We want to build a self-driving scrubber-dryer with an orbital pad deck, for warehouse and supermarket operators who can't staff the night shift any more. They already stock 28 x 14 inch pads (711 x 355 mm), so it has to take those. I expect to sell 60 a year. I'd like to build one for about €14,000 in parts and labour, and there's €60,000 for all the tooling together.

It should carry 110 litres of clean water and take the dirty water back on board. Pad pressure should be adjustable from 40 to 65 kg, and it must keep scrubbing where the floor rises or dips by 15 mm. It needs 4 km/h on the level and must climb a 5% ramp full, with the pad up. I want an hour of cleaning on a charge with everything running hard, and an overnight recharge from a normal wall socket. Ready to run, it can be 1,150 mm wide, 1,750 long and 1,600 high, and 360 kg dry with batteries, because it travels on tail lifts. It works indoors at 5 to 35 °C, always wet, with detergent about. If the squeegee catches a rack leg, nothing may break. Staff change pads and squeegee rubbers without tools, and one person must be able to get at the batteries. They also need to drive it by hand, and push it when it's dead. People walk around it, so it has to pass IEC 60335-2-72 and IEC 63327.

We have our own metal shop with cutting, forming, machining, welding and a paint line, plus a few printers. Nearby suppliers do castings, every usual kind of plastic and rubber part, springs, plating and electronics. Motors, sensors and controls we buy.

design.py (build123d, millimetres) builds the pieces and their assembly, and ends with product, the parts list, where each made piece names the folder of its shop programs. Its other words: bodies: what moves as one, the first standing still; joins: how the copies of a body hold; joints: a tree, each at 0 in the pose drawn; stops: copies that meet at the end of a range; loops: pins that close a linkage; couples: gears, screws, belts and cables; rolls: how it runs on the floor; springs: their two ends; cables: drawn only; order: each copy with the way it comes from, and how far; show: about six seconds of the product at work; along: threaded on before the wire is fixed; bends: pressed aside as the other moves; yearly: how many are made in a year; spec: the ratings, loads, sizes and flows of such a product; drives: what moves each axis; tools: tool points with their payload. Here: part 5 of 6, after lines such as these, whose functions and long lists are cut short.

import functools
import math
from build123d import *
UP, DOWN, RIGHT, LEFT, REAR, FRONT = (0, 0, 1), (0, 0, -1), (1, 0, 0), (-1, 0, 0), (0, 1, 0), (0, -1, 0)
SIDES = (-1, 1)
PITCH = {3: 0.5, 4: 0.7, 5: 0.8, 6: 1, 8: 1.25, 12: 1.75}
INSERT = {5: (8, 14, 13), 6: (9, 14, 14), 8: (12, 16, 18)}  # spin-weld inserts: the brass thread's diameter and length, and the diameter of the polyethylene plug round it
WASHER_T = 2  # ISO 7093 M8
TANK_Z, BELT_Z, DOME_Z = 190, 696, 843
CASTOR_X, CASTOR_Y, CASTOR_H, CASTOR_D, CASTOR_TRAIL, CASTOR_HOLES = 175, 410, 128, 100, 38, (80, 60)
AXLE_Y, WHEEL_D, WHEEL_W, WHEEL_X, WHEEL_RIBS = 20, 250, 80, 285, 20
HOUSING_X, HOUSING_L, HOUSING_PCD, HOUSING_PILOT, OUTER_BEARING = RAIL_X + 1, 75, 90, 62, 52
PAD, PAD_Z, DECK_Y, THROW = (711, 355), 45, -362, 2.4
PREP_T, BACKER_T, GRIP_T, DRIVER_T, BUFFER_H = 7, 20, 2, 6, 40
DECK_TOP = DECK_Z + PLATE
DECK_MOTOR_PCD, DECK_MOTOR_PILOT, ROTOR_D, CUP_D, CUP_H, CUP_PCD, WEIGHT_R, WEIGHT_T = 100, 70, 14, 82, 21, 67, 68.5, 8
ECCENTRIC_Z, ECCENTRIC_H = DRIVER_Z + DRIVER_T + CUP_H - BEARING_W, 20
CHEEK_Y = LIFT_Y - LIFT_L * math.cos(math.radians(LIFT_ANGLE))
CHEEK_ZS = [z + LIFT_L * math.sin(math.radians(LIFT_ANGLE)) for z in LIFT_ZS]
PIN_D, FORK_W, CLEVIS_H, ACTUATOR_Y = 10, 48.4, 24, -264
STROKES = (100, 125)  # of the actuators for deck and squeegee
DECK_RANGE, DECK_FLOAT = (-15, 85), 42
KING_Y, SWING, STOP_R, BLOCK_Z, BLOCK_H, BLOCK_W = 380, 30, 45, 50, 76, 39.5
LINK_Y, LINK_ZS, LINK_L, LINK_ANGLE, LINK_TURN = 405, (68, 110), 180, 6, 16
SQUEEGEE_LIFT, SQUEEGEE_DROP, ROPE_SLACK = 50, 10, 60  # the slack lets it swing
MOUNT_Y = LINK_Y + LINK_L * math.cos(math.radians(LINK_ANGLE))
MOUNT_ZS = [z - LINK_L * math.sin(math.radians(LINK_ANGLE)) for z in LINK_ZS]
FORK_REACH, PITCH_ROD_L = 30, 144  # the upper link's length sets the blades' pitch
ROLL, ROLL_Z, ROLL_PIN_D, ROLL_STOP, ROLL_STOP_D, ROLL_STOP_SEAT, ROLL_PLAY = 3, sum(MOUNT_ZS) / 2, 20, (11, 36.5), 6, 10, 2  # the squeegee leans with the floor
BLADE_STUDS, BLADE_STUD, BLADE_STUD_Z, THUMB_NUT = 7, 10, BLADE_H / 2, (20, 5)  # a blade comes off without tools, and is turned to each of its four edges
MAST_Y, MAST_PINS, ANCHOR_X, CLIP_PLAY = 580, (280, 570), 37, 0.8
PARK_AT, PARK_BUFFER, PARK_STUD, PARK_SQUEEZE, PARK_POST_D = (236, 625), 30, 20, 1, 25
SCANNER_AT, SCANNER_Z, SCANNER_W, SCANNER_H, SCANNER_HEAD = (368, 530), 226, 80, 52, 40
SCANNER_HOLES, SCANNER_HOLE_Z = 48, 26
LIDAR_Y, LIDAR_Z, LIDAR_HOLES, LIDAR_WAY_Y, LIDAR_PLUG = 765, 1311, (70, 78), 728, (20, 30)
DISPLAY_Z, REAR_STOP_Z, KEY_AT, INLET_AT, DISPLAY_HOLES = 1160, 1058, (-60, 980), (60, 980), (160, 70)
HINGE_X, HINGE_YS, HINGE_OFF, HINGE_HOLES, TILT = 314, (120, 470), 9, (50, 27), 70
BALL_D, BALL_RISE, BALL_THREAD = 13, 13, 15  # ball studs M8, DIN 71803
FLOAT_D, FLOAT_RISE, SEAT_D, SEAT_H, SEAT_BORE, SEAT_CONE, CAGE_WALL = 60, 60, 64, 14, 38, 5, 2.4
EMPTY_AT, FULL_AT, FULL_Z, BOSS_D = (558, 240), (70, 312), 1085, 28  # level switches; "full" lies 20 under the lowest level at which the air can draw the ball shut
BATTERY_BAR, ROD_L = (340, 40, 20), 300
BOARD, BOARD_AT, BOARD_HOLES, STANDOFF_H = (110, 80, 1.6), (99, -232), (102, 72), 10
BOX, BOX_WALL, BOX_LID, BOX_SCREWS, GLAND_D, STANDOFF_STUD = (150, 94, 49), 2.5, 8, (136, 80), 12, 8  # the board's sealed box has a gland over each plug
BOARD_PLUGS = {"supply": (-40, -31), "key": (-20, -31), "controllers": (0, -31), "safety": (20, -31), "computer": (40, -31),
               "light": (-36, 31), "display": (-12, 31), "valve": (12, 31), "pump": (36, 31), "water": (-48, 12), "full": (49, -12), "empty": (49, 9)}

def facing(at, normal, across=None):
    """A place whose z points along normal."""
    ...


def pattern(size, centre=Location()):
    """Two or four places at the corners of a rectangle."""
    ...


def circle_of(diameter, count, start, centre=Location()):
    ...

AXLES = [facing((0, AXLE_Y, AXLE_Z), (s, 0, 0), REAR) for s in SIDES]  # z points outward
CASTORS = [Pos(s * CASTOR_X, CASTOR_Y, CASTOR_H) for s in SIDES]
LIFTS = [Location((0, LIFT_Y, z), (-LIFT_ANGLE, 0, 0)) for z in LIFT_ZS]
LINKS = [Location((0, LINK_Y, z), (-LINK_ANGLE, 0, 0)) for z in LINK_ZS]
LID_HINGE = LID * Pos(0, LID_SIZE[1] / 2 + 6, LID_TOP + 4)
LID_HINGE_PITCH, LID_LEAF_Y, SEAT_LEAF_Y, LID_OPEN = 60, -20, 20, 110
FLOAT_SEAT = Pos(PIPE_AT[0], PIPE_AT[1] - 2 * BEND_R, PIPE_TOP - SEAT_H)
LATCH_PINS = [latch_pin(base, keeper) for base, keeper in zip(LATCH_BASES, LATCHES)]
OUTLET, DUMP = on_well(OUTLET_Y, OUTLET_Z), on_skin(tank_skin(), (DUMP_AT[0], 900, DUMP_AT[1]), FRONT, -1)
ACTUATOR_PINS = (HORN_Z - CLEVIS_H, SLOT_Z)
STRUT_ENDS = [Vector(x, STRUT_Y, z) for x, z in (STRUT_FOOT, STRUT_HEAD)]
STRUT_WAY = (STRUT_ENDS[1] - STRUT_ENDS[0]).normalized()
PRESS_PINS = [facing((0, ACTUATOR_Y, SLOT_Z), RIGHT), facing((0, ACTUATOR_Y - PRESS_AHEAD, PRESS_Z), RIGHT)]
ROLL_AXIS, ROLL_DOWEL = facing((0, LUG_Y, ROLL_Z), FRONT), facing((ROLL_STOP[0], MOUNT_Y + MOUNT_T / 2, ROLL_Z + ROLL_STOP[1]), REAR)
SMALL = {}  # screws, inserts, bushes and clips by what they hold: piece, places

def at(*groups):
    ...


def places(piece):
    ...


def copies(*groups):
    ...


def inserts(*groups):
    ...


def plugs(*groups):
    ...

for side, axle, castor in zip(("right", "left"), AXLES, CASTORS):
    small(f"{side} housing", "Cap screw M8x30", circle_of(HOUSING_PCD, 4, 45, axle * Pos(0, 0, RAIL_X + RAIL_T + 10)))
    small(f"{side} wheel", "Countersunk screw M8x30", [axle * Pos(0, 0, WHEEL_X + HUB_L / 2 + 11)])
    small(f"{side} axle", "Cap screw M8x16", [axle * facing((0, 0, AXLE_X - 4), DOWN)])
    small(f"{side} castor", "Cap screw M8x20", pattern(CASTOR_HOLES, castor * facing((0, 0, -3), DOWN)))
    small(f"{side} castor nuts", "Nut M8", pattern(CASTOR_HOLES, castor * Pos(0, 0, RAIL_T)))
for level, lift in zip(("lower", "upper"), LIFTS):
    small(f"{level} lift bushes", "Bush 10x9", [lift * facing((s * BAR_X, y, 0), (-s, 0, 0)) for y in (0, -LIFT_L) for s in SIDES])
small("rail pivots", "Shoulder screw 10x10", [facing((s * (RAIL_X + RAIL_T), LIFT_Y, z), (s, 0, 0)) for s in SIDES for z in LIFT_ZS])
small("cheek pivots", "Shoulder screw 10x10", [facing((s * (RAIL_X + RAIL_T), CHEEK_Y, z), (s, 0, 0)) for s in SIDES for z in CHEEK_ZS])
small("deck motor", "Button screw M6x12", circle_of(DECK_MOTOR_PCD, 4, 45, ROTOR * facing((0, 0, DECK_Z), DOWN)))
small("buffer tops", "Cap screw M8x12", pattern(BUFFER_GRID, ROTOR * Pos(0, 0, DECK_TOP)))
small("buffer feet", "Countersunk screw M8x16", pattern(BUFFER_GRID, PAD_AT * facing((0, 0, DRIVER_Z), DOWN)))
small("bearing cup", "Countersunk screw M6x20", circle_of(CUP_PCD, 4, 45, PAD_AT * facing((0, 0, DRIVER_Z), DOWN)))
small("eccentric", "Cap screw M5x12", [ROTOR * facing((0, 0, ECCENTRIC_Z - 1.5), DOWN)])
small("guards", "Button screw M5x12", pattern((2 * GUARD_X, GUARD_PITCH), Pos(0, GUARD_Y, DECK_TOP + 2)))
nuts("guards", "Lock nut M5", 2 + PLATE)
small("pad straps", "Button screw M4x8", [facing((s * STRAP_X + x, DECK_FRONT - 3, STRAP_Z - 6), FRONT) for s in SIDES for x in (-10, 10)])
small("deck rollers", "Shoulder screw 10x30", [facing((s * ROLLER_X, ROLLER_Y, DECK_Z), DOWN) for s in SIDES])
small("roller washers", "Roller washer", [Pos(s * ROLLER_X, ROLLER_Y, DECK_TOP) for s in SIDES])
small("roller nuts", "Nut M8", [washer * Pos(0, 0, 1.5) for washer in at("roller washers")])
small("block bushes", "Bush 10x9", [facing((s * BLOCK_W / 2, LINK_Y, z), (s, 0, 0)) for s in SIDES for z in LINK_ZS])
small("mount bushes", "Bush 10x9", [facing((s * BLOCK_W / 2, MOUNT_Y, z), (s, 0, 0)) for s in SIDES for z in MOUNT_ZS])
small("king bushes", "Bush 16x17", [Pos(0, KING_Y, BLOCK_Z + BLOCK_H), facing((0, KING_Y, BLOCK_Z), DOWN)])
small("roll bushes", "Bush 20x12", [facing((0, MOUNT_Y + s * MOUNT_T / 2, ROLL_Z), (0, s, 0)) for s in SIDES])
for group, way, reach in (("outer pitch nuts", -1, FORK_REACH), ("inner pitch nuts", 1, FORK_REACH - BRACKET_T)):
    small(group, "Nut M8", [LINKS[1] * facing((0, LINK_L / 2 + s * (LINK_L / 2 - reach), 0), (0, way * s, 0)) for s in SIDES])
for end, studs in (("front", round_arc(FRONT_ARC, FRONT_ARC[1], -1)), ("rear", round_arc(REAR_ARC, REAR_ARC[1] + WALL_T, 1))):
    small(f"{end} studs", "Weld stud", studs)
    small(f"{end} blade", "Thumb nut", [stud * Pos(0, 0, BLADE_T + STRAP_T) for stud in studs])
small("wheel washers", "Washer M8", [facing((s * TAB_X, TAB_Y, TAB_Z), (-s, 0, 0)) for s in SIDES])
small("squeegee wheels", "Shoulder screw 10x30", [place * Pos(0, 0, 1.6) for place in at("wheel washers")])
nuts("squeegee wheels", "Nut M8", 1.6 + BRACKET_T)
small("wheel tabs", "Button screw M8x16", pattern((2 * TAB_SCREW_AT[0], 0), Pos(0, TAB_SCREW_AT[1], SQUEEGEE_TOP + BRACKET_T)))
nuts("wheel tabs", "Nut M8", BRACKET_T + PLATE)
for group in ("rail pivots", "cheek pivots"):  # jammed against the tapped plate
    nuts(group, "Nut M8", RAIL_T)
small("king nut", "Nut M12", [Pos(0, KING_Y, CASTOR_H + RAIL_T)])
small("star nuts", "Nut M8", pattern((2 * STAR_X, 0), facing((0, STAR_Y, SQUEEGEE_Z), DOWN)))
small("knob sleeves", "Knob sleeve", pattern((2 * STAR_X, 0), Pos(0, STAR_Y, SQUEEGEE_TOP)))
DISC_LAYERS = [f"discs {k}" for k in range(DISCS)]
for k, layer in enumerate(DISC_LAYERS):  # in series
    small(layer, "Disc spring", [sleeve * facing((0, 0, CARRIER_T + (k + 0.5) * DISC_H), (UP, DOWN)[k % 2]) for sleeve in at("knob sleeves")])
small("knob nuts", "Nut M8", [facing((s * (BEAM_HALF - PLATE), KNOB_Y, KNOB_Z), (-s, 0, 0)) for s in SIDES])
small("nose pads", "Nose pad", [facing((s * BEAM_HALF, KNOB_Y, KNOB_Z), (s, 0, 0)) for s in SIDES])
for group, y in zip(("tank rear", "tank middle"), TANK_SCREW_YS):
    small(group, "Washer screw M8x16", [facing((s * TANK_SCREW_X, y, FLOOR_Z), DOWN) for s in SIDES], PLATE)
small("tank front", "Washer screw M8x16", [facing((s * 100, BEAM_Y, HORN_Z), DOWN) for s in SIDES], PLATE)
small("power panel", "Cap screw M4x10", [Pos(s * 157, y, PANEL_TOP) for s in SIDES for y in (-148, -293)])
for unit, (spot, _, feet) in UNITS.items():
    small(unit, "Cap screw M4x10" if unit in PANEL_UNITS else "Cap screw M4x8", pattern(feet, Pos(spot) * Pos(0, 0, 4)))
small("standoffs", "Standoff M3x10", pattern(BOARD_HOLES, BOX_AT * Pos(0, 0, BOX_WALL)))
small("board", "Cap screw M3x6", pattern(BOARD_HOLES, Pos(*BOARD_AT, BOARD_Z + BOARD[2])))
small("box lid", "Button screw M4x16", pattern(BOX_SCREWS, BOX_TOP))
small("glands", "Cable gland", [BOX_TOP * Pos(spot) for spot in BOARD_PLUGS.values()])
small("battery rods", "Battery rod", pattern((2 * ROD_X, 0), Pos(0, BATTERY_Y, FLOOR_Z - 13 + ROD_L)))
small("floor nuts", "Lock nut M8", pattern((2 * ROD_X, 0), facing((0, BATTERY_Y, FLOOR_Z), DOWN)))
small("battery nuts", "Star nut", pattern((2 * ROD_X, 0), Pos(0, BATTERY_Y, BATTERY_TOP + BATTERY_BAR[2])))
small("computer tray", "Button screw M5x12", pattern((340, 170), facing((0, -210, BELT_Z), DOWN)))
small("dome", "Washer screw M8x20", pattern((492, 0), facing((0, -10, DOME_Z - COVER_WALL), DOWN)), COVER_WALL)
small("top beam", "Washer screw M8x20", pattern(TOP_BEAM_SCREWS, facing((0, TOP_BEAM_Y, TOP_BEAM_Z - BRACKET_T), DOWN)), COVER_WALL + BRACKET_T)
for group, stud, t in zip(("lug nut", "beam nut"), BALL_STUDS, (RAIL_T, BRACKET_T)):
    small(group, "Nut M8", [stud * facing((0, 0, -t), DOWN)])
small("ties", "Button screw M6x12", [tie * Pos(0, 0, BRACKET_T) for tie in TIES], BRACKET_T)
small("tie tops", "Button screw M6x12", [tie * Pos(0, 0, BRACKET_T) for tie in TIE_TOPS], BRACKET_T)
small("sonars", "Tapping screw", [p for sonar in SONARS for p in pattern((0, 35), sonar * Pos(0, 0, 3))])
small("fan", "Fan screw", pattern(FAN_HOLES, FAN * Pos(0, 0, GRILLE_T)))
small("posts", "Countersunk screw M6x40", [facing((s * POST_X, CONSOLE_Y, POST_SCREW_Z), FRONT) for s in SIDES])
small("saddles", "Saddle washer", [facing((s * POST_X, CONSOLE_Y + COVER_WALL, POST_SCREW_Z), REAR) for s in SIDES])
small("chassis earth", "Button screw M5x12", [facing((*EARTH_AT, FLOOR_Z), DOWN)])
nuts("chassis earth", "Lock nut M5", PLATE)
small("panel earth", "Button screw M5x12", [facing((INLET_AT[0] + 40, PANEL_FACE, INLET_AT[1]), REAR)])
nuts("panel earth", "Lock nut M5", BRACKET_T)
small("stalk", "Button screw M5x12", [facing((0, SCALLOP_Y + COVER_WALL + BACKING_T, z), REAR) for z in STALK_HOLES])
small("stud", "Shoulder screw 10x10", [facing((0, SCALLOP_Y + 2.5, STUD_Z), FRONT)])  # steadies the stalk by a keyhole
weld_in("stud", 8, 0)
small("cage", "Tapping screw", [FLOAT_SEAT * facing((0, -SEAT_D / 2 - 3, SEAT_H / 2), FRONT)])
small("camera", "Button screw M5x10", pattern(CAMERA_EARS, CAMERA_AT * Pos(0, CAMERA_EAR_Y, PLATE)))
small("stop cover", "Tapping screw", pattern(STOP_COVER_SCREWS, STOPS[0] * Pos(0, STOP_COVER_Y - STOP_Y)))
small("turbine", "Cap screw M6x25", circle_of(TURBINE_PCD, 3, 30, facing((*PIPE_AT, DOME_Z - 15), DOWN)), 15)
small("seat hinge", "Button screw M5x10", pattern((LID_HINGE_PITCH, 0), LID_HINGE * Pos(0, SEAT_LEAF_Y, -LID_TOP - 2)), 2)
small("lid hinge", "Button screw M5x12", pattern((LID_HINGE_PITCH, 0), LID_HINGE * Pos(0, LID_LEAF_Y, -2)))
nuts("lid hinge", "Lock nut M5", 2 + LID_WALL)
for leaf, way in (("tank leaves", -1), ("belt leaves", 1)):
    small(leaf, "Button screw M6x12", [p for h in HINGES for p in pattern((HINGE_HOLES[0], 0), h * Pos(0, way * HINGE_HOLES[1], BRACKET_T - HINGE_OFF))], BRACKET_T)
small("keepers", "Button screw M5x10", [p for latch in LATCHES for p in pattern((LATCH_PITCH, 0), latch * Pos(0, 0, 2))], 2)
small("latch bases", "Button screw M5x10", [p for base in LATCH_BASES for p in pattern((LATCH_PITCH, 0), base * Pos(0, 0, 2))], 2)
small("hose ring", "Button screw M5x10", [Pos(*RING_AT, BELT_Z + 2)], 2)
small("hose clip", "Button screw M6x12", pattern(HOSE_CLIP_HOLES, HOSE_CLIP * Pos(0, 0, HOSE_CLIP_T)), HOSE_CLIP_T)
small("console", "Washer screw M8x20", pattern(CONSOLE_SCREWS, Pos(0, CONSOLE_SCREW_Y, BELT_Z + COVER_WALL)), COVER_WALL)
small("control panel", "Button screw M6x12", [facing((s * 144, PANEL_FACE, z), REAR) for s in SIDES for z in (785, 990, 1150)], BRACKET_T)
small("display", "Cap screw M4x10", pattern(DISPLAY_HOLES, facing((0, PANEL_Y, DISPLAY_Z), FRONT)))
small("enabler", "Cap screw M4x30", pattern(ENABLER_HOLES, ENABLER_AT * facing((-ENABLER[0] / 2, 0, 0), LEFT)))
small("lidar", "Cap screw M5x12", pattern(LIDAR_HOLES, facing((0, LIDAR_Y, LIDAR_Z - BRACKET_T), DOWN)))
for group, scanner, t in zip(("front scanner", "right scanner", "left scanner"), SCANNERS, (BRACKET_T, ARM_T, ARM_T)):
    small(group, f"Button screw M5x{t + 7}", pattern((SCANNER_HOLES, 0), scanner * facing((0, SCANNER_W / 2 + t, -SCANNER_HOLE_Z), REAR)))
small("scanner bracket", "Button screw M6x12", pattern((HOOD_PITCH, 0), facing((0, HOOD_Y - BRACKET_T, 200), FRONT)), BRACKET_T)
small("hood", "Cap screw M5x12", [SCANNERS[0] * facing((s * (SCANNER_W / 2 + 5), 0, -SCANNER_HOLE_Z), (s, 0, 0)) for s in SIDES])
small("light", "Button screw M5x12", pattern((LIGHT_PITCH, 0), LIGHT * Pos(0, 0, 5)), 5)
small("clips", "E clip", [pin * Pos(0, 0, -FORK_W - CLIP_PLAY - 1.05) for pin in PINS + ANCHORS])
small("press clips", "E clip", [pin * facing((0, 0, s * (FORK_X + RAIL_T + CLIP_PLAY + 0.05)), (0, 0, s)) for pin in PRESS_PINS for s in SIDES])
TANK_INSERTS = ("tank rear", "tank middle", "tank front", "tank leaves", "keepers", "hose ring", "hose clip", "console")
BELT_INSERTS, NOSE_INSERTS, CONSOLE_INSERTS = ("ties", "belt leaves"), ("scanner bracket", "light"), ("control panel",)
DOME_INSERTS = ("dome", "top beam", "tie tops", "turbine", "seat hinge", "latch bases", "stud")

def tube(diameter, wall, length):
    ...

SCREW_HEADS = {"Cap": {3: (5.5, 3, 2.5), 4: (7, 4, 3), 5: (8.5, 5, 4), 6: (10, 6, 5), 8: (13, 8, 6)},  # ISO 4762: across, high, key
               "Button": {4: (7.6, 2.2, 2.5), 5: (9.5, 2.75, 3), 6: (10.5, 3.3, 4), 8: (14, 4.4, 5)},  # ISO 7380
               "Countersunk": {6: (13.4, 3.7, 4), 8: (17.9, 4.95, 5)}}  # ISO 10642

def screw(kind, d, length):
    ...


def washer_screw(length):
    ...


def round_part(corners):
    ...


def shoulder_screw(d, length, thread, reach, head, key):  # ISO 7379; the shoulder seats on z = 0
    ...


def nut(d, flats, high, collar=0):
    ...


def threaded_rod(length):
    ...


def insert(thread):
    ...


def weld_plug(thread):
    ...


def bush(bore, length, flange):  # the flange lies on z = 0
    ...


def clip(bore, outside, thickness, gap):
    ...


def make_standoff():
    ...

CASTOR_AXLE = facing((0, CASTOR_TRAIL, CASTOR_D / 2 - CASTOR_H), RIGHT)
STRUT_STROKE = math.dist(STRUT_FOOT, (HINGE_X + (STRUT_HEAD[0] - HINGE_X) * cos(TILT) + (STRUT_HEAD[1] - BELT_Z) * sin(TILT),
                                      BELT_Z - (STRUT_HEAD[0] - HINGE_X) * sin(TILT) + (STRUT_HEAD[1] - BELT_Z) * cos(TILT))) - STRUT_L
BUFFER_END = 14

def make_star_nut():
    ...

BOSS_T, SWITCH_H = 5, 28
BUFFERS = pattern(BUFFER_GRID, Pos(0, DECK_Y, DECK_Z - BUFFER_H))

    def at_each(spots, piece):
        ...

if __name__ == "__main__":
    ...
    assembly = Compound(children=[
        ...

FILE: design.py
        *at_each(places("Cap screw M8x30"), screw("Cap", 8, 30)),  # Cap screw M8x30
        *at_each(places("Button screw M4x8"), screw("Button", 4, 8)),  # Button screw M4x8
        *at_each(places("Button screw M4x16"), screw("Button", 4, 16)),  # Button screw M4x16
        *at_each(places("Button screw M5x10"), screw("Button", 5, 10)),  # Button screw M5x10
        *at_each(places("Button screw M5x12"), screw("Button", 5, 12)),  # Button screw M5x12
        *at_each(places("Button screw M6x12"), screw("Button", 6, 12)),  # Button screw M6x12
        *at_each(places("Button screw M8x16"), screw("Button", 8, 16)),  # Button screw M8x16
        *at_each(places("Washer screw M8x16"), washer_screw(16)),  # Washer screw M8x16
        *at_each(places("Washer screw M8x20"), washer_screw(20)),  # Washer screw M8x20
        *at_each(places("Countersunk screw M6x20"), screw("Countersunk", 6, 20)),  # Countersunk screw M6x20
        *at_each(places("Countersunk screw M6x40"), screw("Countersunk", 6, 40)),  # Countersunk screw M6x40
        *at_each(places("Countersunk screw M8x16"), screw("Countersunk", 8, 16)),  # Countersunk screw M8x16
        *at_each(places("Countersunk screw M8x30"), screw("Countersunk", 8, 30)),  # Countersunk screw M8x30
        *at_each(places("Tapping screw"), round_part([(0, -9.5), (0.3, -9.5), (1.45, -7.2), (1.45, 0), (2.75, 0), (2.75, 1.4), (1.8, 2.4), (0, 2.4)])),  # Tapping screw
        *at_each(places("Fan screw"), round_part([(0, -16), (0.5, -16), (2.4, -12.2), (2.4, 0), (4.55, 0), (4.55, 2.3), (3, 4), (0, 4)])),  # Fan screw
        *at_each(places("Shoulder screw 10x10"), shoulder_screw(10, 10, 8, 13, (16, 7), 5)),  # Shoulder screw 10x10
        *at_each(places("Shoulder screw 10x30"), shoulder_screw(10, 30, 8, 13, (16, 7), 5)),  # Shoulder screw 10x30
        *at_each(places("Insert M5"), insert(5)),  # Insert M5
        *at_each(places("Insert M6"), insert(6)),  # Insert M6
        *at_each(places("Insert M8"), insert(8)),  # Insert M8
        *at_each(places("Weld plug M5"), weld_plug(5)),  # Weld plug M5
        *at_each(places("Weld plug M6"), weld_plug(6)),  # Weld plug M6
        *at_each(places("Weld plug M8"), weld_plug(8)),  # Weld plug M8
        *at_each(places("Bush 10x9"), bush(10, 9, 18)),  # Bush 10x9
        *at_each(places("Bush 20x12"), bush(20, 12, 28)),  # Bush 20x12
        *at_each(places("Bush 16x17"), bush(16, 17, 24)),  # Bush 16x17
        *at_each(places("Lock nut M8"), nut(8, 13, 6.8, 2.4)),  # Lock nut M8
        *at_each(places("Washer M8"), tube(16, 3.8, 1.6)),  # Washer M8
        *at_each(places("Star nut"), make_star_nut()),  # Star nut
        *at_each(places("Lock nut M5"), nut(5, 8, 4.7, 1.5)),  # Lock nut M5
        *at_each(places("Nut M8"), nut(8, 13, 6.8)),  # Nut M8
        *at_each(places("Nut M12"), nut(12, 18, 10.8)),  # Nut M12
        *at_each(places("Standoff M3x10"), make_standoff()),  # Standoff M3x10
        *at_each(places("Battery rod"), threaded_rod(ROD_L)),  # Battery rod
        *at_each(places("E clip"), clip(8, 16, 1, 6.5)),  # E clip
    ])


def made(material, finish, **more):
    return {"material": material, "finish": finish, **more}


def bought(name, material, finish, grams, **more):
    return {"bought": name, "material": material, "finish": finish, "grams": grams, **more}


def tapped(d, spots, depth, male=False, pitch=None):
    return [{"male": male, "d": d, "pitch": pitch or PITCH[d], "from": list(p.position), "to": list((p * Pos(0, 0, -depth)).position)} for p in spots]


def many(piece, *numbers):
    return [f"{piece}-{n}" for n in numbers]


GREY, CHARCOAL, BLACK, PAINT = "#4b4e54 plastic", "#34363b plastic", "black plastic", "#232427 paint"
STEEL, STAINLESS, ALUMINIUM = "mild steel S235", "stainless steel 304", "aluminium 6061-T6"
A2 = {"material": STAINLESS, "finish": "stainless steel"}  # screws and nuts of a wet machine
HERE, UNDER = Location(), facing((0, 0, 0), DOWN)
GEARMOTOR = "geared DC motor 24 V 300 W, 3000 rpm, hypoid 30:1, hollow shaft, with spring brake, latching hand release, brake monitoring switch and safety encoder with two outputs"
ACTUATOR, LONG_ACTUATOR = (f"electric linear actuator 24 V, 1000 N, 15 mm/s, self-locking, stroke {stroke}, with end switches and position feedback" for stroke in STROKES)
DECK_MOTOR = "DC motor 24 V 750 W, 2200 rpm, face mounted, shaft 14"
WHEEL, CASTOR = "drive wheel 250 x 80, polyurethane tread, moulded-in steel hub with keyed bore 25", "machine castor 128 high, polyurethane wheel 100 x 32, swivelling, 150 kg"
ISOLATOR, PADS = "soft rubber isolator 40 x 40 for orbital decks, M8 at both ends", "orbital pad set 28 x 14 in: self-adhesive hook face to cut to size, porous backer pad and scrub pad"
LIDAR, CAMERA_3D, SCANNER = "360 degree lidar 24 V 10 W, 106 x 106 x 117", "3D time-of-flight camera 24 V 8 W, 80 x 77 x 70", "safety laser scanner 24 V 6 W with switched field sets, 80 x 80 x 92"
STOP, KEY = "sealed emergency stop 22 mm, head 30, two channels", "sealed key switch 22 mm for off, manual and auto: 24 V 10 A, and two mode contacts"
STRUT, LATCH, FILLER = "gas spring 350 N with snap-on ball sockets and stainless M8 ball studs, oil-damped both ways, 885 extended, stroke 250", "rubber draw latch 280 long", "spin-weld fill neck 50 with vented screw cap"
HINGE, LID_STAY = "stainless butt hinge 80 x 76", "cranked stop hinge 80 with 5 mm of float, opens 110 degrees"
WELD_INSERT = "spin-weld insert M{}: blind brass thread moulded into a closed polyethylene plug"
BUFFER, FAN_FILTER = "rubber buffer 30 x 30 with one stainless M8 stud", "filter grille 120 with open-cell foam mat"
SWITCH_THREAD = tapped(22, [HERE], 14, male=True, pitch=1.5)
DUMP_CAP, DISCONNECT = "spin-weld neck 50 with sealed screw cap", "two-pole battery connector 24 V 175 A, socket on feet and plug with grip"
NECK_THREAD, CAP_THREAD, BOSS_FACE = tapped(52, [Pos(0, 0, 22)], 17, male=True, pitch=3), tapped(52, [Pos(0, 0, 22)], 16, pitch=3), [Pos(0, 0, BOSS_T)]

pieces = {
    "Solution tank": made("HDPE", GREY), "Recovery tank": made("HDPE", GREY), "Belt": made("HDPE", CHARCOAL), "Nose cover": made("HDPE", CHARCOAL), "Console": made("HDPE", CHARCOAL),
    "Lid": made("PC", "#4a423c plastic"), "Lid gasket": made("foam", "black"), "Turbine gasket": made("foam", "black"), "Battery tray": made("HDPE", BLACK),
    **{name: made(STEEL, PAINT) for name in (
        "Floor plate", "Side rail", "Axle beam", "Console post", "Castor plate", "Bulkhead", "Nose beam", "Clevis", "Mast", "Right scanner arm", "Left scanner arm", "Lift bar", "Cross bar", "Deck plate", "Deck cheek",
        "Deck guard", "Slot plate", "Squeegee link", "Link fork", "Centring fork", "Buffer post", "Top beam", "Strut lug",
        "Stalk", "Stalk backing", "Camera bracket", "Tie plate", "Control panel", "Handle", "Handle stay", "Lidar bracket", "Scanner bracket")},
    **{name: made(STAINLESS, "#3a3c40 paint") for name in ("Squeegee top", "Front wall", "Rear wall", "Front strap", "Rear strap", "Suction port", "Chamber roof", "Right wheel tab", "Left wheel tab")},
    **{name: made(ALUMINIUM, "aluminium") for name in ("Axle housing", "Wheel cap", "Swing block", "Squeegee mount")},
    "Pad driver": made(ALUMINIUM, "#2a2b2e anodised aluminium"), "Power panel": made("aluminium 5052-H32", "aluminium"), "Computer tray": made("aluminium 5052-H32", "aluminium"),
    "Axle": made("steel C45", "zinc steel"), "Eccentric": made("steel C45", "zinc steel"), **{name: made(STEEL, "zinc steel") for name in ("Counterweight", "Bearing cup", "Bearing spacer")},
    **{name: made("stainless steel 303", "stainless steel") for name in ("Link pin", "Anchor pin", "Spring pin")},
    **{name: made(STAINLESS, "stainless steel") for name in ("Squeegee spring", "Deck spring", "Spray bar", "Spray tube", "Squeegee carrier", "Roll lug", "Roll pin")},
    "Roller": made("acetal (POM)", "#8d8f8c plastic"), "Pad strap": made("rubber EPDM", "black rubber"),
    **{name: made("rubber NR", "#c9b587 rubber") for name in ("Front blade", "Rear blade", "End seal")},
    **{name: made("HDPE", BLACK) for name in ("Standpipe", "Inlet riser", "Hose stub", "Hose spigot", "Tank pillar", "Float seat", "Battery bar")},
    "Float cage": made("PETG", BLACK), "Debris basket": made("PETG", BLACK), "Stop cover": made("ASA", BLACK), "IO board": made("FR4", "green"),
    **{name: made("ASA", CHARCOAL) for name in ("Scanner hood", "Right pocket liner", "Left pocket liner")},
}
for name, piece in pieces.items():
    piece["folder"] = name.lower().replace(" ", "_")
pieces |= {
    "Bearing inner ring": {"bought": "BEARING 6205, 2RS, C4"}, "Bearing outer ring": {"bought": "BEARING 6205, 2RS, C4"},
    "Shaft seal": bought("shaft seal 35 x 52 x 7, NBR", "rubber NBR", "black", 16), "Circlip": bought("shaft circlip DIN 471 25 x 1.2", "spring steel", "blackened steel", 2, flexible=True),
    "Gearbox key": bought("parallel key DIN 6885 A 6 x 6 x 32", "steel", "steel", 9), "Wheel key": bought("parallel key DIN 6885 A 8 x 7 x 40", "steel", "steel", 17),
    "Rotor key": bought("parallel key DIN 6885 A 5 x 5 x 25", "steel", "steel", 5),
    "Gearbox": bought(GEARMOTOR, "aluminium", "aluminium", 2600, threads=tapped(8, circle_of(HOUSING_PCD, 4, 45), 18)), "Gearbox output": bought(GEARMOTOR, "steel", "steel", 500),
    "Traction motor": bought(GEARMOTOR, "steel", "black paint", 3600), "Brake": bought(GEARMOTOR, "steel", "zinc steel", 860), "Encoder": bought(GEARMOTOR, "pa6", BLACK, 60),
    "Brake switch": bought(GEARMOTOR, "pa6", BLACK, 5),

    "Tyre": bought(WHEEL, "polyurethane rubber", "#9c2f38 rubber", 1150), "Wheel centre": bought(WHEEL, "pa6", BLACK, 1430), "Wheel hub": bought(WHEEL, "steel", "zinc steel", 480),
    "Castor top": bought(CASTOR, "zinc steel", "zinc steel", 295), "Castor fork": bought(CASTOR, "zinc steel", "zinc steel", 304), "Castor wheel": bought(CASTOR, "rubber", "grey", 198),
    "Actuator case": bought(ACTUATOR, "aluminium", "aluminium", 750), "Actuator rod": bought(ACTUATOR, "stainless steel", "chrome", 250),
    "Long actuator case": bought(LONG_ACTUATOR, "aluminium", "aluminium", 800), "Long actuator rod": bought(LONG_ACTUATOR, "stainless steel", "chrome", 320),
    "Deck motor": bought(DECK_MOTOR, "steel", "black paint", 8000, threads=tapped(6, circle_of(DECK_MOTOR_PCD, 4, 45, UNDER), 12)),
    "Deck motor shaft": bought(DECK_MOTOR, "steel", "steel", 500, threads=tapped(5, [Pos(0, 0, ECCENTRIC_Z + 0.5) * UNDER], 13.5)),
    "Eccentric washer": bought("penny washer M5 x 25", "steel", "zinc steel", 5),
    "Isolator plate": bought(ISOLATOR, "zinc steel", "zinc steel", 36, threads=tapped(8, [UNDER], BUFFER_END - 2)), "Isolator": bought(ISOLATOR, "rubber NR", "black", 46),
    "Hook face": bought(PADS, "pa6", BLACK, 220), "Backer pad": bought(PADS, "felt", "#d6d2c6", 260), "Scrub pad": bought(PADS, "felt", "#7a4144", 150),
    "Nozzle": bought("hose fitting M10 x 1 for 8 mm hose", "brass", "brass", 14, threads=tapped(10, [HERE], 10, male=True, pitch=1)),
    "King pin": bought("stainless shoulder screw 16 x 80, M12, ISO 7379", **A2, grams=175, threads=tapped(12, [HERE], 18, male=True)), "Stop pin": {"bought": "ISO2338 12x28", **A2},
    "Eye bolt": bought("eye bolt M6 x 10", "stainless steel", "stainless steel", 14, threads=tapped(6, [HERE], 10, male=True)),
    "Roll stop": {"bought": "ISO2338 6x20", **A2}, "Roll clip": bought("shaft circlip DIN 471 20 x 1.2, stainless", "stainless spring steel 301", "stainless steel", 1.5, flexible=True),
    "Pitch rod": {"bought": f"ROD M8x{PITCH_ROD_L}", **A2}, "Knob sleeve": bought("stainless spacer sleeve 12 x 8.4 x 12", **A2, grams=5.5),
    "Disc spring": bought("stainless disc spring 25 x 12.2 x 0.9, 1.6 high when free", "stainless spring steel 301", "stainless steel", 2.6),
    "Buffer": bought(BUFFER, "rubber EPDM", "black rubber", 24), "Buffer stud": bought(BUFFER, **A2, grams=19, threads=tapped(8, [HERE], PARK_STUD, male=True)),
    "Weld stud": bought("stainless weld stud M5 x 10, ISO 13918 PT", **A2, grams=1.6, threads=tapped(5, [Pos(0, 0, BLADE_STUD)], BLADE_STUD - 2, male=True)),
    "Thumb nut": bought("flat knurled thumb nut M5, 20 x 5, glass-filled polyamide", "PA6-GF30", BLACK, 2, threads=tapped(5, [UNDER], THUMB_NUT[1])),
    "Star nut": bought("plastic star knob 40 with blind M8 thread, DIN 6336", "pa6", BLACK, 22, threads=tapped(8, [UNDER], 20)),
    "Battery socket": bought(DISCONNECT, "pc", "red plastic", 150), "Battery plug": bought(DISCONNECT, "pc", "red plastic", 130),
    "Star knob": bought("star knob 40, stainless M8x25 stud, DIN 6336", "pa6", BLACK, 29, threads=tapped(8, [HERE], 25, male=True)),
    "Nose knob": bought("star knob 36 with long hub, M8x25 stud", "pa6", BLACK, 38, threads=tapped(8, [HERE], 25, male=True)),
    "Battery": bought("sealed AGM deep-cycle battery GC2, 6 V 224 Ah", "pp", "#b9bcc0 plastic", 30000), "Tray foam": bought("soft foam strip 15 x 8", "foam", "black", 15),
    "Traction controller": bought("two-channel DC motor controller 24 V 2 x 40 A, with pre-charge, two-channel safe-off input, brake outputs, encoder inputs and CAN", "aluminium", "black paint", 650),
    "Cleaning controller": bought("four-channel DC motor controller 24 V 100 A, 40 A and 2 x 8 A reversing, with pre-charge, two-channel safe-off input and CAN", "aluminium", "black paint", 650),
    "Main contactor": bought("DC contactor 24 V 150 A with mirror contact", "pa6", BLACK, 430), "Main fuse": bought("fuse block 125 A with 30 A and 10 A branches and minus bar", "pa6", BLACK, 150),
    "Safety relay": bought("two-channel safety controller 24 V with speed monitor for two encoders, mode and enabling inputs, field selection, CAN, two safe outputs and two relay outputs of 4 A",
                           "pa6", "yellow plastic", 380),
    "Computer": bought("fanless industrial computer 24 V 40 W with ignition input, inertial unit, CAN, RS-485 and Ethernet", "aluminium", "black paint", 1500),
    "Converter": bought("isolated DC converter 24 V to 24 V 100 W", "aluminium", "aluminium", 420), "Charger": bought("sealed on-board battery charger 24 V 25 A, with mains fuse and drive lock-out", "aluminium", "aluminium", 2600),
    "Board box": bought("sealed polycarbonate box 150 x 94 x 49, IP66, with brass M4 threads", "pc", "grey plastic", 130, threads=tapped(4, pattern(BOX_SCREWS, Pos(0, 0, BOX[2])), 12)),
    "Box lid": bought("gland plate 150 x 94 with gasket, IP66, tapped M12 x 1.5", "pc", "grey plastic", 105, threads=tapped(GLAND_D, [Pos(spot) for spot in BOARD_PLUGS.values()], BOX_LID, pitch=1.5)),
    "Cable gland": bought("cable gland M12 x 1.5, IP68, for cable of 3 to 6.5", "pa6", "grey plastic", 4, threads=tapped(GLAND_D, [HERE], BOX_LID, male=True, pitch=1.5)),
    "Fan": bought("axial fan 120 x 120 x 38, 24 V 7 W, 185 m3/h, IP55, with finger guard", "PBT-GF30", BLACK, 300),
    "Fan grille": bought(FAN_FILTER, "abs", BLACK, 30), "Fan filter": bought(FAN_FILTER, "foam", "black", 2),
    "Strainer": bought("bulkhead strainer with screw-off bowl and shut-off tap, 12 mm barbs", "pp", "white plastic", 160), "Pump": bought("diaphragm pump 24 V 30 W, 3 L/min", "pp", BLACK, 620),
    "Solenoid valve": bought("water solenoid valve 24 V 8 W, closed at rest, two outlets", "pa6", BLACK, 170),
    "Fill neck": bought(FILLER, "HDPE", BLACK, 25, threads=NECK_THREAD), "Fill cap": bought(FILLER, "pp", BLACK, 25, threads=CAP_THREAD),
    "Drain neck": bought(DUMP_CAP, "HDPE", BLACK, 25, threads=NECK_THREAD), "Drain cap": bought(DUMP_CAP, "pp", BLACK, 25, threads=CAP_THREAD),
    "Outlet elbow": bought("spin-weld elbow for 12 mm hose", "HDPE", BLACK, 10), "Weld boss": bought("spin-weld boss M18 x 1.5", "HDPE", BLACK, 8, threads=tapped(18, BOSS_FACE, 13, pitch=1.5)),
    **{piece: bought(f"capacitive level sensor 24 V 0.3 W, M18 x 1.5 with sealing washer, stem {stem}, M12 plug", "pp", "white plastic", grams, threads=tapped(18, BOSS_FACE, 13, male=True, pitch=1.5))
       for piece, stem, grams in (("Empty switch", 30, 30), ("Full switch", FULL_Z - DOME_Z, 80))},
    "Return bend": bought("butt-weld return bend 50 x 4, 180 degrees", "HDPE", BLACK, 78), "Vacuum filter": bought("open-cell filter foam sleeve 68 x 85 x 106, 20 ppi", "foam", "#3d4a63", 7),
    "Drain valve": bought("hose-end ball valve with spout, for 38 mm hose", "pp", BLACK, 150),
    "Hose clip": bought("stainless spring clip for pipe 38, with saddle", "stainless spring steel 301", "stainless steel", 20, flexible=True),
    "Hose ring": bought("hose clip 24 with tail", "stainless steel", "stainless steel", 30), "Float": bought("hollow float ball 60, ground", "pp", "white plastic", 28),
    "Turbine": bought("three-stage bypass vacuum motor 24 V 560 W with silencer", "steel", "zinc steel", 2900),
    "Ultrasonic sensor": bought("ultrasonic range sensor 24 V, flange mounted, RS-485", "pa6", BLACK, 30), "Stalk plug": bought("domed rubber bung for tube 48 x 5, with drain hole", "rubber EPDM", "black rubber", 22),
    "Camera": bought(CAMERA_3D, "aluminium", "#3f93cf paint", 420), "Camera face": bought(CAMERA_3D, "pc", BLACK, 60),
    "Camera plug": bought(CAMERA_3D, "brass", "chrome", 20),
    "Stop button body": bought(STOP, "pa6", "#e0b020 plastic", 42, threads=SWITCH_THREAD), "Stop button head": bought(STOP, "pa6", "#b3262c plastic", 9),
    "Key switch": bought(KEY, "pa6", BLACK, 45, threads=SWITCH_THREAD), "Key": bought(KEY, "brass", "chrome", 12),
    "Mains inlet": bought("capped round inlet 22 mm for the charger, 3 poles, 10 A", "pa6", BLACK, 35, threads=SWITCH_THREAD),
    "Enabling switch": bought("sealed three-position enabling switch, two channels", "pa6", BLACK, 40),
    "Panel nut": bought("panel nut M22 x 1.5", "pa6", "grey plastic", 4, threads=tapped(22, [UNDER], 6, pitch=1.5)),
    "Seat leaf": bought(LID_STAY, "stainless steel", PAINT, 90), "Lid leaf": bought(LID_STAY, "stainless steel", PAINT, 50),
    "Tank leaf": bought(HINGE, "stainless steel", "stainless steel", 105), "Belt leaf": bought(HINGE, "stainless steel", "stainless steel", 85),
    "Strut tube": bought(STRUT, "steel", "black paint", 420), "Strut rod": bought(STRUT, "steel", "chrome", 330),
    "Ball stud": bought(STRUT, "stainless steel", "stainless steel", 20, threads=tapped(8, [HERE], BALL_THREAD, male=True)),
    "Latch base": bought(LATCH, "steel", "blackened steel", 32), "Latch strap": bought(LATCH, "rubber EPDM", "black rubber", 45),
    "Latch keeper": bought("keeper for rubber draw latch", "steel", "blackened steel", 32),
    "Lidar base": bought(LIDAR, "aluminium", "#35b39c paint", 250, threads=tapped(5, pattern(LIDAR_HOLES, UNDER), 12)), "Lidar housing": bought(LIDAR, "abs", BLACK, 500),
    "Lidar window": bought(LIDAR, "acrylic", "#8e1f30 plastic", 50), "Lidar plug": bought(LIDAR, "pa6", BLACK, 15),
    "Display": bought("7 inch touch panel 24 V 6 W with drive and reset keys", "abs", BLACK, 450, threads=tapped(4, pattern(DISPLAY_HOLES, UNDER), 10)),
    "Scanner": bought(SCANNER, "aluminium", "black paint", 600, threads=tapped(5, [*pattern((SCANNER_HOLES, 0), facing((0, SCANNER_W / 2, -SCANNER_HOLE_Z), REAR)),
                                                                                    *(facing((s * SCANNER_W / 2, 0, -SCANNER_HOLE_Z), (s, 0, 0)) for s in SIDES)], 10)),
    "Scanner window": bought(SCANNER, "pc", "#101114 plastic", 200), "Scanner socket": bought(SCANNER, "brass", "chrome", 5),
    "Light bar": bought("LED light bar 24 V 6 W, 254 x 32", "pc", "#c4c6c8 plastic", 90),
    **{piece: {"bought": {"Cap": "ISO4762", "Button": "ISO7380", "Countersunk": "ISO10642"}[piece.split()[0]] + " " + piece.split()[-1], **A2}
       for piece, _ in SMALL.values() if piece.split()[0] in SCREW_HEADS},
    "Tapping screw": {"bought": "TAPPING 2.9x9.5", **A2}, "Fan screw": {"bought": "TAPPING 4.8x16", **A2},
    **{f"Lock nut M{d}": {"bought": f"ISO7040 M{d}", **A2} for d in (5, 8)}, **{f"Nut M{d}": {"bought": f"ISO4032 M{d}", **A2} for d in (8, 12)},
    **{f"Washer screw M8x{n}": bought(f"cap screw M8x{n} with captive washer 24 x 2", **A2, grams=grams, threads=tapped(8, [HERE], n - WASHER_T, male=True)) for n, grams in ((16, 18), (20, 19))},
    "Washer M8": {"bought": "ISO7089 M8", **A2}, "Roller washer": bought("stainless penny washer M8 x 30", **A2, grams=8),
    "Saddle washer": bought("saddle washer M6 for tube 30, 22 x 5", "pa6", BLACK, 2.4), "Nose pad": bought("self-adhesive soft rubber washer 24 x 9 x 5", "rubber EPDM", "black rubber", 2.2),
    **{piece: bought(name, "rubber EPDM", "black rubber", grams) for piece, name, grams in (
        ("Rail grommet", "push-in grommet 20 x 15 for 6 mm plate", 2), ("Floor grommet", "push-in grommet 50 x 45 for 4 mm plate", 5), ("Slot edging", "edge strip for 10 mm plate, 540 long", 26),
        ("Stalk grommet", "saddle grommet 20 x 16 for tube 48 x 5", 2), ("Stop grommet", "saddle grommet 12 x 8 for tube 48 x 5", 1), ("Way sleeve", "flanged cable sleeve 15 x 12 x 15", 1),
        ("Notch edging", "self-adhesive edge strip for 4 mm plate, 300 long", 12), ("Bar plug", "rubber bung for square tube 20 x 3", 3), ("Blanking plug", "rubber blanking plug 14", 2),
        ("Panel grommet", "push-in grommet 12 x 7 for 3 mm plate", 1), ("Grip", "self-adhesive rubber grip tape, 2.5 thick as wound", 70))},
    "Battery rod": {"bought": f"ROD M8x{ROD_L}"}, "E clip": {"bought": "DIN6799 8", "material": "stainless spring steel 301", "finish": "stainless steel"},
    **{f"Shoulder screw 10x{n}": bought(f"shoulder screw 10 x {n}, M8, ISO 7379", "steel", "zinc steel", grams, threads=tapped(8, [HERE], 13, male=True)) for n, grams in ((10, 20), (30, 33))},
    **{f"Insert M{d}": bought(WELD_INSERT.format(d), "brass", "brass", grams, threads=tapped(d, [HERE], INSERT[d][1] - 2)) for d, grams in zip(INSERT, (4, 4.6, 9))},
    **{f"Weld plug M{d}": bought(WELD_INSERT.format(d), "HDPE", GREY, d / 2 - 1) for d in INSERT},
    "Bush 10x9": bought("flanged plain bush 10 x 12 x 9, flange 18, plastic", "plastic", "grey plastic", 0.6),
    **{f"Bush {d}x{n}": bought(f"flanged plain bush {d} x {d + 2} x {n}, flange {d + 8}, plastic", "plastic", "grey plastic", 1.6) for d, n in ((20, 12), (16, 17))},
    "Standoff M3x10": bought("hexagon standoff M3 x 10, male 8", "brass", "brass", 2, threads=tapped(3, [HERE], STANDOFF_STUD, male=True) + tapped(3, [Pos(0, 0, STANDOFF_H)], 7)),
}


def way_of(place):
    return [round(v, 4) for v in Plane(place).z_dir]


def put(names, way=None, travel=0):
    return {"put": [names] if isinstance(names, str) else names, **({"from": list(way), "travel": travel} if way else {})}


def drive_in(*groups, travel=45, way=1):
    """One step for each direction in which the small parts of these groups go in."""
    steps = {}
    for name, place in zip(copies(*groups), at(*groups)):
        steps.setdefault(tuple(way * v for v in way_of(place)), []).append(name)
    return [put(names, direction, travel) for direction, names in steps.items()]


def with_inserts(name, groups):
    return [put(name), *({**step, "put": step["put"] + threads["put"]} for step, threads in zip(drive_in(*plugs(*groups)), drive_in(*inserts(*groups))))]


def aside(name, steps, way, travel):
    return [{"group": name, "steps": steps}, put("@" + name, way, travel)]


def joined(kind, host, *names):
    return [[name, host, kind] for name in names]


def joint(name, on, at, axis, span=None, kind="hinge", **more):
    return {"name": name, "type": kind, "on": on, "moves": name, "at": list(at), "axis": list(axis), **({"range": list(span)} if span else {}), **more}


def loop(first, second, at, axis=RIGHT):
    return {"between": [first, second], "at": list(at), "axis": list(axis)}


HANDS = (("right", 1, LEFT, RIGHT), ("left", 2, RIGHT, LEFT))  # name, copy, outward, inward
CLIPS, LIFT_BUSHES, BLOCK_BUSHES, MOUNT_BUSHES = copies("clips"), copies("lower lift bushes", "upper lift bushes"), copies("block bushes"), copies("mount bushes")
PRESS_CLIPS = copies("press clips")

bodies = {"frame": []}
for side, n, _, _ in HANDS:
    bodies[f"{side} wheel"] = [*(f"{piece}-{n}" for piece in ("Axle", "Bearing spacer", "Circlip", "Gearbox key", "Wheel key", "Gearbox output", "Tyre", "Wheel centre", "Wheel hub", "Wheel cap")),
                               *many("Bearing inner ring", 2 * n - 1, 2 * n), *copies(f"{side} wheel", f"{side} axle")]
    bodies[f"{side} castor"], bodies[f"{side} castor wheel"] = [f"Castor fork-{n}"], [f"Castor wheel-{n}"]
bodies |= {
    "lower lift": [*many("Lift bar", 1, 2), "Cross bar-1", *LIFT_BUSHES[:4]], "upper lift": [*many("Lift bar", 3, 4), "Cross bar-2", *LIFT_BUSHES[4:]],
    "deck": ["Deck plate-1", "Deck motor-1", "Spray bar-1", "Spring pin-2", *PRESS_CLIPS[2:], *(name for piece in ("Deck cheek", "Slot plate", "Deck guard", "Pad strap", "Nozzle", "Bar plug", "Spray tube") for name in many(piece, 1, 2)),
             *many("Isolator plate", 1, 2, 3, 4), *copies("cheek pivots", "cheek pivots nuts", "deck motor", "buffer tops", "guards", "guards nuts", "pad straps", "deck rollers", "roller washers", "roller nuts")],
    **{f"isolator {n}": [f"Isolator-{n}"] for n in (1, 2, 3, 4)}, "deck actuator": ["Actuator case-1"], "deck lift": ["Actuator rod-1"], "deck float": ["Spring pin-1", *PRESS_CLIPS[:2]],
    "rotor": ["Deck motor shaft-1", "Rotor key-1", "Counterweight-1", "Eccentric-1", "Eccentric washer-1", "Bearing inner ring-5", *copies("eccentric")],
    "pad": ["Pad driver-1", "Bearing cup-1", "Bearing outer ring-5", "Hook face-1", "Backer pad-1", "Scrub pad-1", *many("Isolator plate", 5, 6, 7, 8), *copies("buffer feet", "bearing cup")],
    "right roller": ["Roller-1"], "left roller": ["Roller-2"], "right squeegee wheel": ["Roller-3"], "left squeegee wheel": ["Roller-4"],
    "swing": ["Swing block-1", "Stop pin-1", "Link pin-1", "Anchor pin-1", CLIPS[0], CLIPS[5], *BLOCK_BUSHES, *copies("king bushes")],
    "lower link": ["Squeegee link-1"], "upper link": ["Pitch rod-1", *many("Link fork", 1, 2), *copies("outer pitch nuts", "inner pitch nuts")],
    "squeegee": ["Squeegee mount-1", "Eye bolt-1", "Roll stop-1", "Link pin-2", "Anchor pin-2", CLIPS[1], CLIPS[6], *MOUNT_BUSHES, *copies("roll bushes")],
    "squeegee lean": [*(f"{piece}-1" for piece in ("Roll pin", "Roll lug", "Roll clip", "Squeegee carrier", "Squeegee top", "Front wall", "Rear wall", "Front blade", "Rear blade", "Front strap", "Rear strap",
                                                   "Suction port", "Chamber roof", "Right wheel tab", "Left wheel tab")), *many("Star knob", 1, 2), *many("End seal", 1, 2),
                      *copies("front studs", "rear studs", "front blade", "rear blade", "knob sleeves", *DISC_LAYERS,
                              "squeegee wheels", "squeegee wheels nuts", "wheel washers", "wheel tabs", "wheel tabs nuts", "star nuts")],
    "squeegee actuator": ["Long actuator case-1"], "squeegee lift": ["Long actuator rod-1", "Link pin-4", CLIPS[3]],
    "top": [*(f"{piece}-1" for piece in ("Belt", "Recovery tank", "Top beam", "Computer tray", "Computer", "Converter", "Stalk", "Stalk plug", "Stalk grommet", "Stop grommet", "Way sleeve", "Stalk backing", "Camera bracket",
                                         "Camera", "Camera face", "Stop button body", "Stop button head", "Stop cover", "Panel nut", "Standpipe", "Return bend", "Float seat", "Float cage", "Vacuum filter", "Full switch",
                                         "Turbine gasket", "Turbine", "Inlet riser", "Debris basket", "Seat leaf", "Fan", "Fan grille", "Fan filter")),
            *(name for piece in ("Camera plug", "Hose stub", "Tie plate", "Belt leaf", "Latch base") for name in many(piece, 1, 2)), *many("Ultrasonic sensor", *range(1, 7)), *many("Tank pillar", 1, 2, 3, 4), "Weld boss-2", "Ball stud-2",
            *copies(*inserts(*BELT_INSERTS, *DOME_INSERTS), *plugs(*BELT_INSERTS, *DOME_INSERTS),
                    "Computer", "Converter", "computer tray", "dome", "top beam", "beam nut", "fan", "ties", "tie tops", "sonars", "stalk", "stud", "cage", "camera", "stop cover", "turbine",
                    "seat hinge", "belt leaves", "latch bases")],
    "lid": ["Lid-1", "Lid gasket-1", "Lid leaf-1", *copies("lid hinge", "lid hinge nuts")], "float": ["Float-1"], "strut": ["Strut rod-1"], "strut tube": ["Strut tube-1"],
    "front latch": ["Latch strap-1"], "rear latch": ["Latch strap-2"],
}

joins = [
    *joined("weld", "Floor plate-1", "Side rail-1", "Side rail-2", "Bulkhead-1", "Strut lug-1", "Mast-1", "Right scanner arm-1", "Left scanner arm-1", "Axle beam-1", *many("Console post", 1, 2),
            "Centring fork-1", *many("Buffer post", 1, 2)),
    *joined("weld", "Nose beam-1", *copies("knob nuts")), *joined("weld", "Squeegee top-1", *copies("star nuts", "wheel tabs nuts")), *joined("weld", "Belt-1", "Hose stub-2"),
    *joined("weld", "Castor plate-1", *copies("right castor nuts", "left castor nuts")), *joined("weld", "Top beam-1", *copies("beam nut")), *joined("weld", "Strut lug-1", *copies("lug nut")),
    *joined("weld", "Roll lug-1", "Roll pin-1", "Squeegee carrier-1"),
    *(pair for rail in many("Side rail", 1, 2) for pair in joined("weld", rail, "Castor plate-1", "Axle beam-1", "Bulkhead-1", "Nose beam-1")), *joined("weld", "Bulkhead-1", "Clevis-1"),
    *joined("weld", "Cross bar-1", *many("Lift bar", 1, 2)), *joined("weld", "Cross bar-2", *many("Lift bar", 3, 4)), *joined("weld", "Deck plate-1", *many("Deck cheek", 1, 2), *many("Slot plate", 1, 2)),
    *joined("weld", "Squeegee top-1", "Front wall-1", "Rear wall-1", "Suction port-1"), *joined("weld", "Chamber roof-1", "Front wall-1", "Rear wall-1", "Suction port-1"), *joined("weld", "Stalk-1", "Camera bracket-1"),
    *joined("weld", "Front wall-1", *copies("front studs")), *joined("weld", "Rear wall-1", *copies("rear studs")), *joined("weld", "Spray bar-1", *many("Spray tube", 1, 2)),
    *joined("weld", "Handle-1", "Control panel-1", "Lidar bracket-1", *many("Handle stay", 1, 2)), *joined("weld", "Control panel-1", *many("Handle stay", 1, 2)),
    *joined("weld", "Solution tank-1", *many("Hose spigot", 1, 2), "Fill neck-1", "Drain neck-1", "Outlet elbow-1", "Weld boss-1"), *joined("weld", "Return bend-1", "Standpipe-1", "Float seat-1"),
    *joined("weld", "Recovery tank-1", "Standpipe-1", "Inlet riser-1", "Hose stub-1", "Weld boss-2", *many("Tank pillar", 1, 2, 3, 4)),
    *(pair for host, groups in (("Solution tank", TANK_INSERTS), ("Recovery tank", DOME_INSERTS), ("Belt", BELT_INSERTS), ("Nose cover", NOSE_INSERTS), ("Console", CONSOLE_INSERTS))
      for pair in joined("weld", f"{host}-1", *copies(*plugs(*groups)))),
    *joined("press", "Float cage-1", "Vacuum filter-1"), *joined("press", "Battery tray-1", "Tray foam-1"),
    *joined("press", "Spray bar-1", *many("Bar plug", 1, 2)), *joined("press", "Console-1", *many("Blanking plug", 1, 2)),
    *([bush, f"Lift bar-{k // 4 * 2 + k % 2 + 1}", "press"] for k, bush in enumerate(LIFT_BUSHES)),
    *joined("press", "Swing block-1", "Stop pin-1", *BLOCK_BUSHES, *copies("king bushes")), *joined("press", "Squeegee mount-1", "Roll stop-1", *MOUNT_BUSHES, *copies("roll bushes")),
    *(pair for n in (1, 2) for pair in joined("press", f"Axle-{n}", *many("Bearing inner ring", 2 * n - 1, 2 * n), f"Gearbox key-{n}", f"Wheel key-{n}")),
    *(pair for n in (1, 2) for pair in joined("press", f"Axle housing-{n}", *many("Bearing outer ring", 2 * n - 1, 2 * n), f"Shaft seal-{n}")),
    *joined("press", "Eccentric-1", "Bearing inner ring-5"), *joined("press", "Bearing cup-1", "Bearing outer ring-5"), *joined("press", "Deck motor shaft-1", "Rotor key-1"),
    *joined("press", "Stalk-1", "Stalk plug-1", "Way sleeve-1"), ["Debris basket-1", "Inlet riser-1", "rests"],
    *joined("snap", "Floor plate-1", *many("Floor grommet", 1, 2)), *joined("snap", "Bulkhead-1", "Slot edging-1"), *joined("clamp", "Hose clip-1", "Drain valve-1"),
    *joined("snap", "Stalk-1", "Stalk grommet-1", "Stop grommet-1"), *([f"Rail grommet-{n}", f"Side rail-{n}", "snap"] for n in (1, 2)),
    *joined("glue", "Lid-1", "Lid gasket-1"), *joined("glue", "Pad driver-1", "Hook face-1"), *joined("glue", "Turbine-1", "Turbine gasket-1"),
    *joined("glue", "Floor plate-1", "Notch edging-1"), *joined("glue", "Nose beam-1", *copies("nose pads")), *joined("glue", "Handle-1", *many("Grip", 1, 2)),
]  # Screws that turn or shake (axles, rotor, deck motor, deck rollers, isolators, bearing cup) and the stalk's stud go in with threadlocker, which is not listed as a join

LIFT_TURN = (-4.3, 24.7)  # the lift bars between the actuator's ends
LINK_RANGE = (-LINK_TURN * SQUEEGEE_DROP / SQUEEGEE_LIFT, LINK_TURN)
joints = []
for (side, n, _, _), axle, castor in zip(HANDS, AXLES, CASTORS):
    joints += [joint(f"{side} wheel", "frame", (axle * Pos(0, 0, WHEEL_X)).position, RIGHT), joint(f"{side} castor", "frame", castor.position, UP),
               joint(f"{side} castor wheel", f"{side} castor", (castor * CASTOR_AXLE).position, RIGHT)]

joints += [
    joint("deck actuator", "frame", (0, ACTUATOR_Y, ACTUATOR_PINS[0]), RIGHT, (-5, 5)),
    joint("deck lift", "deck actuator", (0, ACTUATOR_Y, ACTUATOR_PINS[1]), DOWN, DECK_RANGE, "slide", after={"deck float.slide": 0}),  # off the floor, the deck hangs at the slots' ends
    *(joint(name, "frame", lift.position, RIGHT, LIFT_TURN) for name, lift in zip(("lower lift", "upper lift"), LIFTS)),
    joint("deck", "lower lift", (0, CHEEK_Y, CHEEK_ZS[0]), LEFT, LIFT_TURN),
    joint("deck float", "deck", PRESS_PINS[0].position, DOWN, (0, DECK_FLOAT), "turn-slide", about=list(RIGHT), holds_by="load", after={"deck lift": DECK_RANGE[1]}),
    joint("rotor", "deck", (0, DECK_Y, DECK_TOP), UP), joint("pad", "rotor", (0, DECK_Y + THROW, ECCENTRIC_Z), UP),
    *(joint(f"isolator {n}", "deck", (buffer * Pos(0, 0, BUFFER_H)).position, UP, flexes=f"Isolator-{n}") for n, buffer in enumerate(BUFFERS, 1)),
    *(joint(f"{side} roller", "deck", place.position, UP) for (side, *_), place in zip(HANDS, at("deck rollers"))),
    joint("swing", "frame", (0, KING_Y, CASTOR_H), UP, (-SWING, SWING)),
    *(joint(name, "swing", link.position, RIGHT, LINK_RANGE) for name, link in zip(("lower link", "upper link"), LINKS)),
    joint("squeegee", "lower link", (0, MOUNT_Y, MOUNT_ZS[0]), LEFT, LINK_RANGE),
    joint("squeegee lean", "squeegee", ROLL_AXIS.position, REAR, (-ROLL, ROLL), holds_by="load", after={"squeegee lift": 28}),
    *(joint(f"{side} squeegee wheel", "squeegee lean", place.position, RIGHT) for (side, *_), place in zip(HANDS, at("squeegee wheels"))),
    # Once the squeegee lies on the floor the actuator pays out ROPE_SLACK more, so that it can swing. The range holds only the taut part
    joint("squeegee actuator", "frame", (0, MAST_Y, MAST_PINS[1]), RIGHT, (-1, 1)), joint("squeegee lift", "squeegee actuator", (0, MAST_Y, MAST_PINS[0]), UP, (-SQUEEGEE_DROP, SQUEEGEE_LIFT), "slide"),
    *(joint(name, "top", pin.position, Plane(pin).x_dir, (-60, 0), holds_by=[f"Latch strap-{n}", f"Latch keeper-{n}"])
      for n, (name, pin) in enumerate(zip(("front latch", "rear latch"), LATCH_PINS), 1)),
    joint("top", "frame", (HINGE_X, HINGE_YS[0], BELT_Z), REAR, (0, TILT), after={"front latch": -60, "rear latch": -60}, holds_by=["Strut rod-1", "Strut tube-1"]),
    joint("strut", "frame", STRUT_ENDS[0], REAR, (0, 20)), joint("strut tube", "strut", STRUT_ENDS[1], STRUT_WAY, (0, round(STRUT_STROKE)), "slide"),
    joint("lid", "top", LID_HINGE.position, LEFT, (0, LID_OPEN), holds_by="hand"),
    joint("float", "top", FLOAT_SEAT.position, UP, (0, FLOAT_RISE), "slide", holds_by="load"),
]
loops = [loop("upper lift", "deck", (0, CHEEK_Y, CHEEK_ZS[1])), loop("deck lift", "deck float", (0, ACTUATOR_Y, ACTUATOR_PINS[1])),
         loop("upper link", "squeegee", (0, MOUNT_Y, MOUNT_ZS[1])), loop("strut tube", "top", STRUT_ENDS[1], REAR),
         {**loop("frame", "squeegee lift", (0, MAST_Y, MAST_PINS[0])), "type": "slot", "along": list(UP)},
         *(loop(f"isolator {n}", "pad", (buffer * Pos(0, THROW)).position, UP) for n, buffer in enumerate(BUFFERS, 1))]

order = [  # the chassis is welded in a jig
    put("Floor plate-1"), put(many("Side rail", 1, 2), DOWN, 130), put("Axle beam-1", DOWN, 130),
    *aside("castor plate", [put("Castor plate-1"), *drive_in("right castor nuts", "left castor nuts", travel=10)], DOWN, 130), put("Bulkhead-1", UP, 220), put("Nose beam-1", UP, 100), put("Clevis-1", DOWN, 330),
    put(["Strut lug-1", "Mast-1", *many("Console post", 1, 2)], UP, 60), put(["Centring fork-1", *many("Buffer post", 1, 2)], DOWN, 60),
    *drive_in("knob nuts", "lug nut", travel=15), put("Right scanner arm-1", LEFT, 80), put("Left scanner arm-1", RIGHT, 80),
    put("Rail grommet-1", LEFT, 15), put("Rail grommet-2", RIGHT, 15), put(many("Floor grommet", 1, 2), UP, 15), put("Notch edging-1", REAR, 15), *drive_in("chassis earth", "chassis earth nuts", travel=15)]
for side, n, out, inward in HANDS:
    order += [put([f"{piece}-{n}" for piece in ("Gearbox", "Gearbox output", "Traction motor", "Brake", "Brake switch", "Encoder")], DOWN, 130),
              *aside(f"{side} axle", [put(f"Axle housing-{n}"), put([f"Bearing outer ring-{2 * n - 1}", f"Bearing inner ring-{2 * n - 1}"], inward, 20),
                                      put(f"Bearing spacer-{n}", out, 65), put([f"Bearing outer ring-{2 * n}", f"Bearing inner ring-{2 * n}"], out, 30), put(f"Shaft seal-{n}", out, 15), put(f"Axle-{n}", out, 150),
                                      put(f"Circlip-{n}", inward, 70), put([f"Gearbox key-{n}", f"Wheel key-{n}"], REAR, 60)], out, 80),
              *drive_in(f"{side} housing", f"{side} axle"), put([f"Wheel hub-{n}", f"Wheel centre-{n}", f"Tyre-{n}"], out, 80), put(f"Wheel cap-{n}", out, 20), *drive_in(f"{side} wheel"),
              put([f"Castor {part}-{n}" for part in ("top", "fork", "wheel")], DOWN, 80), *drive_in(f"{side} castor", travel=22)]
order += [
    *aside("solution tank", [*with_inserts("Solution tank-1", TANK_INSERTS), put(many("Hose spigot", 1, 2), REAR, 20), put(["Fill neck-1", "Fill cap-1"], UP, 20), put(["Drain neck-1", "Drain cap-1"], way_of(DUMP), 20),
                             put(["Outlet elbow-1", "Weld boss-1"], way_of(OUTLET), 20), put("Empty switch-1", way_of(OUTLET), 45)], UP, 960),
    *drive_in("tank rear", "tank middle", "tank front", travel=25),
    *(step for n, level in ((2, "upper"), (1, "lower")) for step in aside(
        f"{level} lift frame", [put(f"Cross bar-{n}"), put(f"Lift bar-{2 * n - 1}", LEFT, 15), put(f"Lift bar-{2 * n}", RIGHT, 15), *drive_in(f"{level} lift bushes", travel=15)], DOWN, 280)),
    *drive_in("rail pivots", travel=25), *drive_in("rail pivots nuts", travel=15),
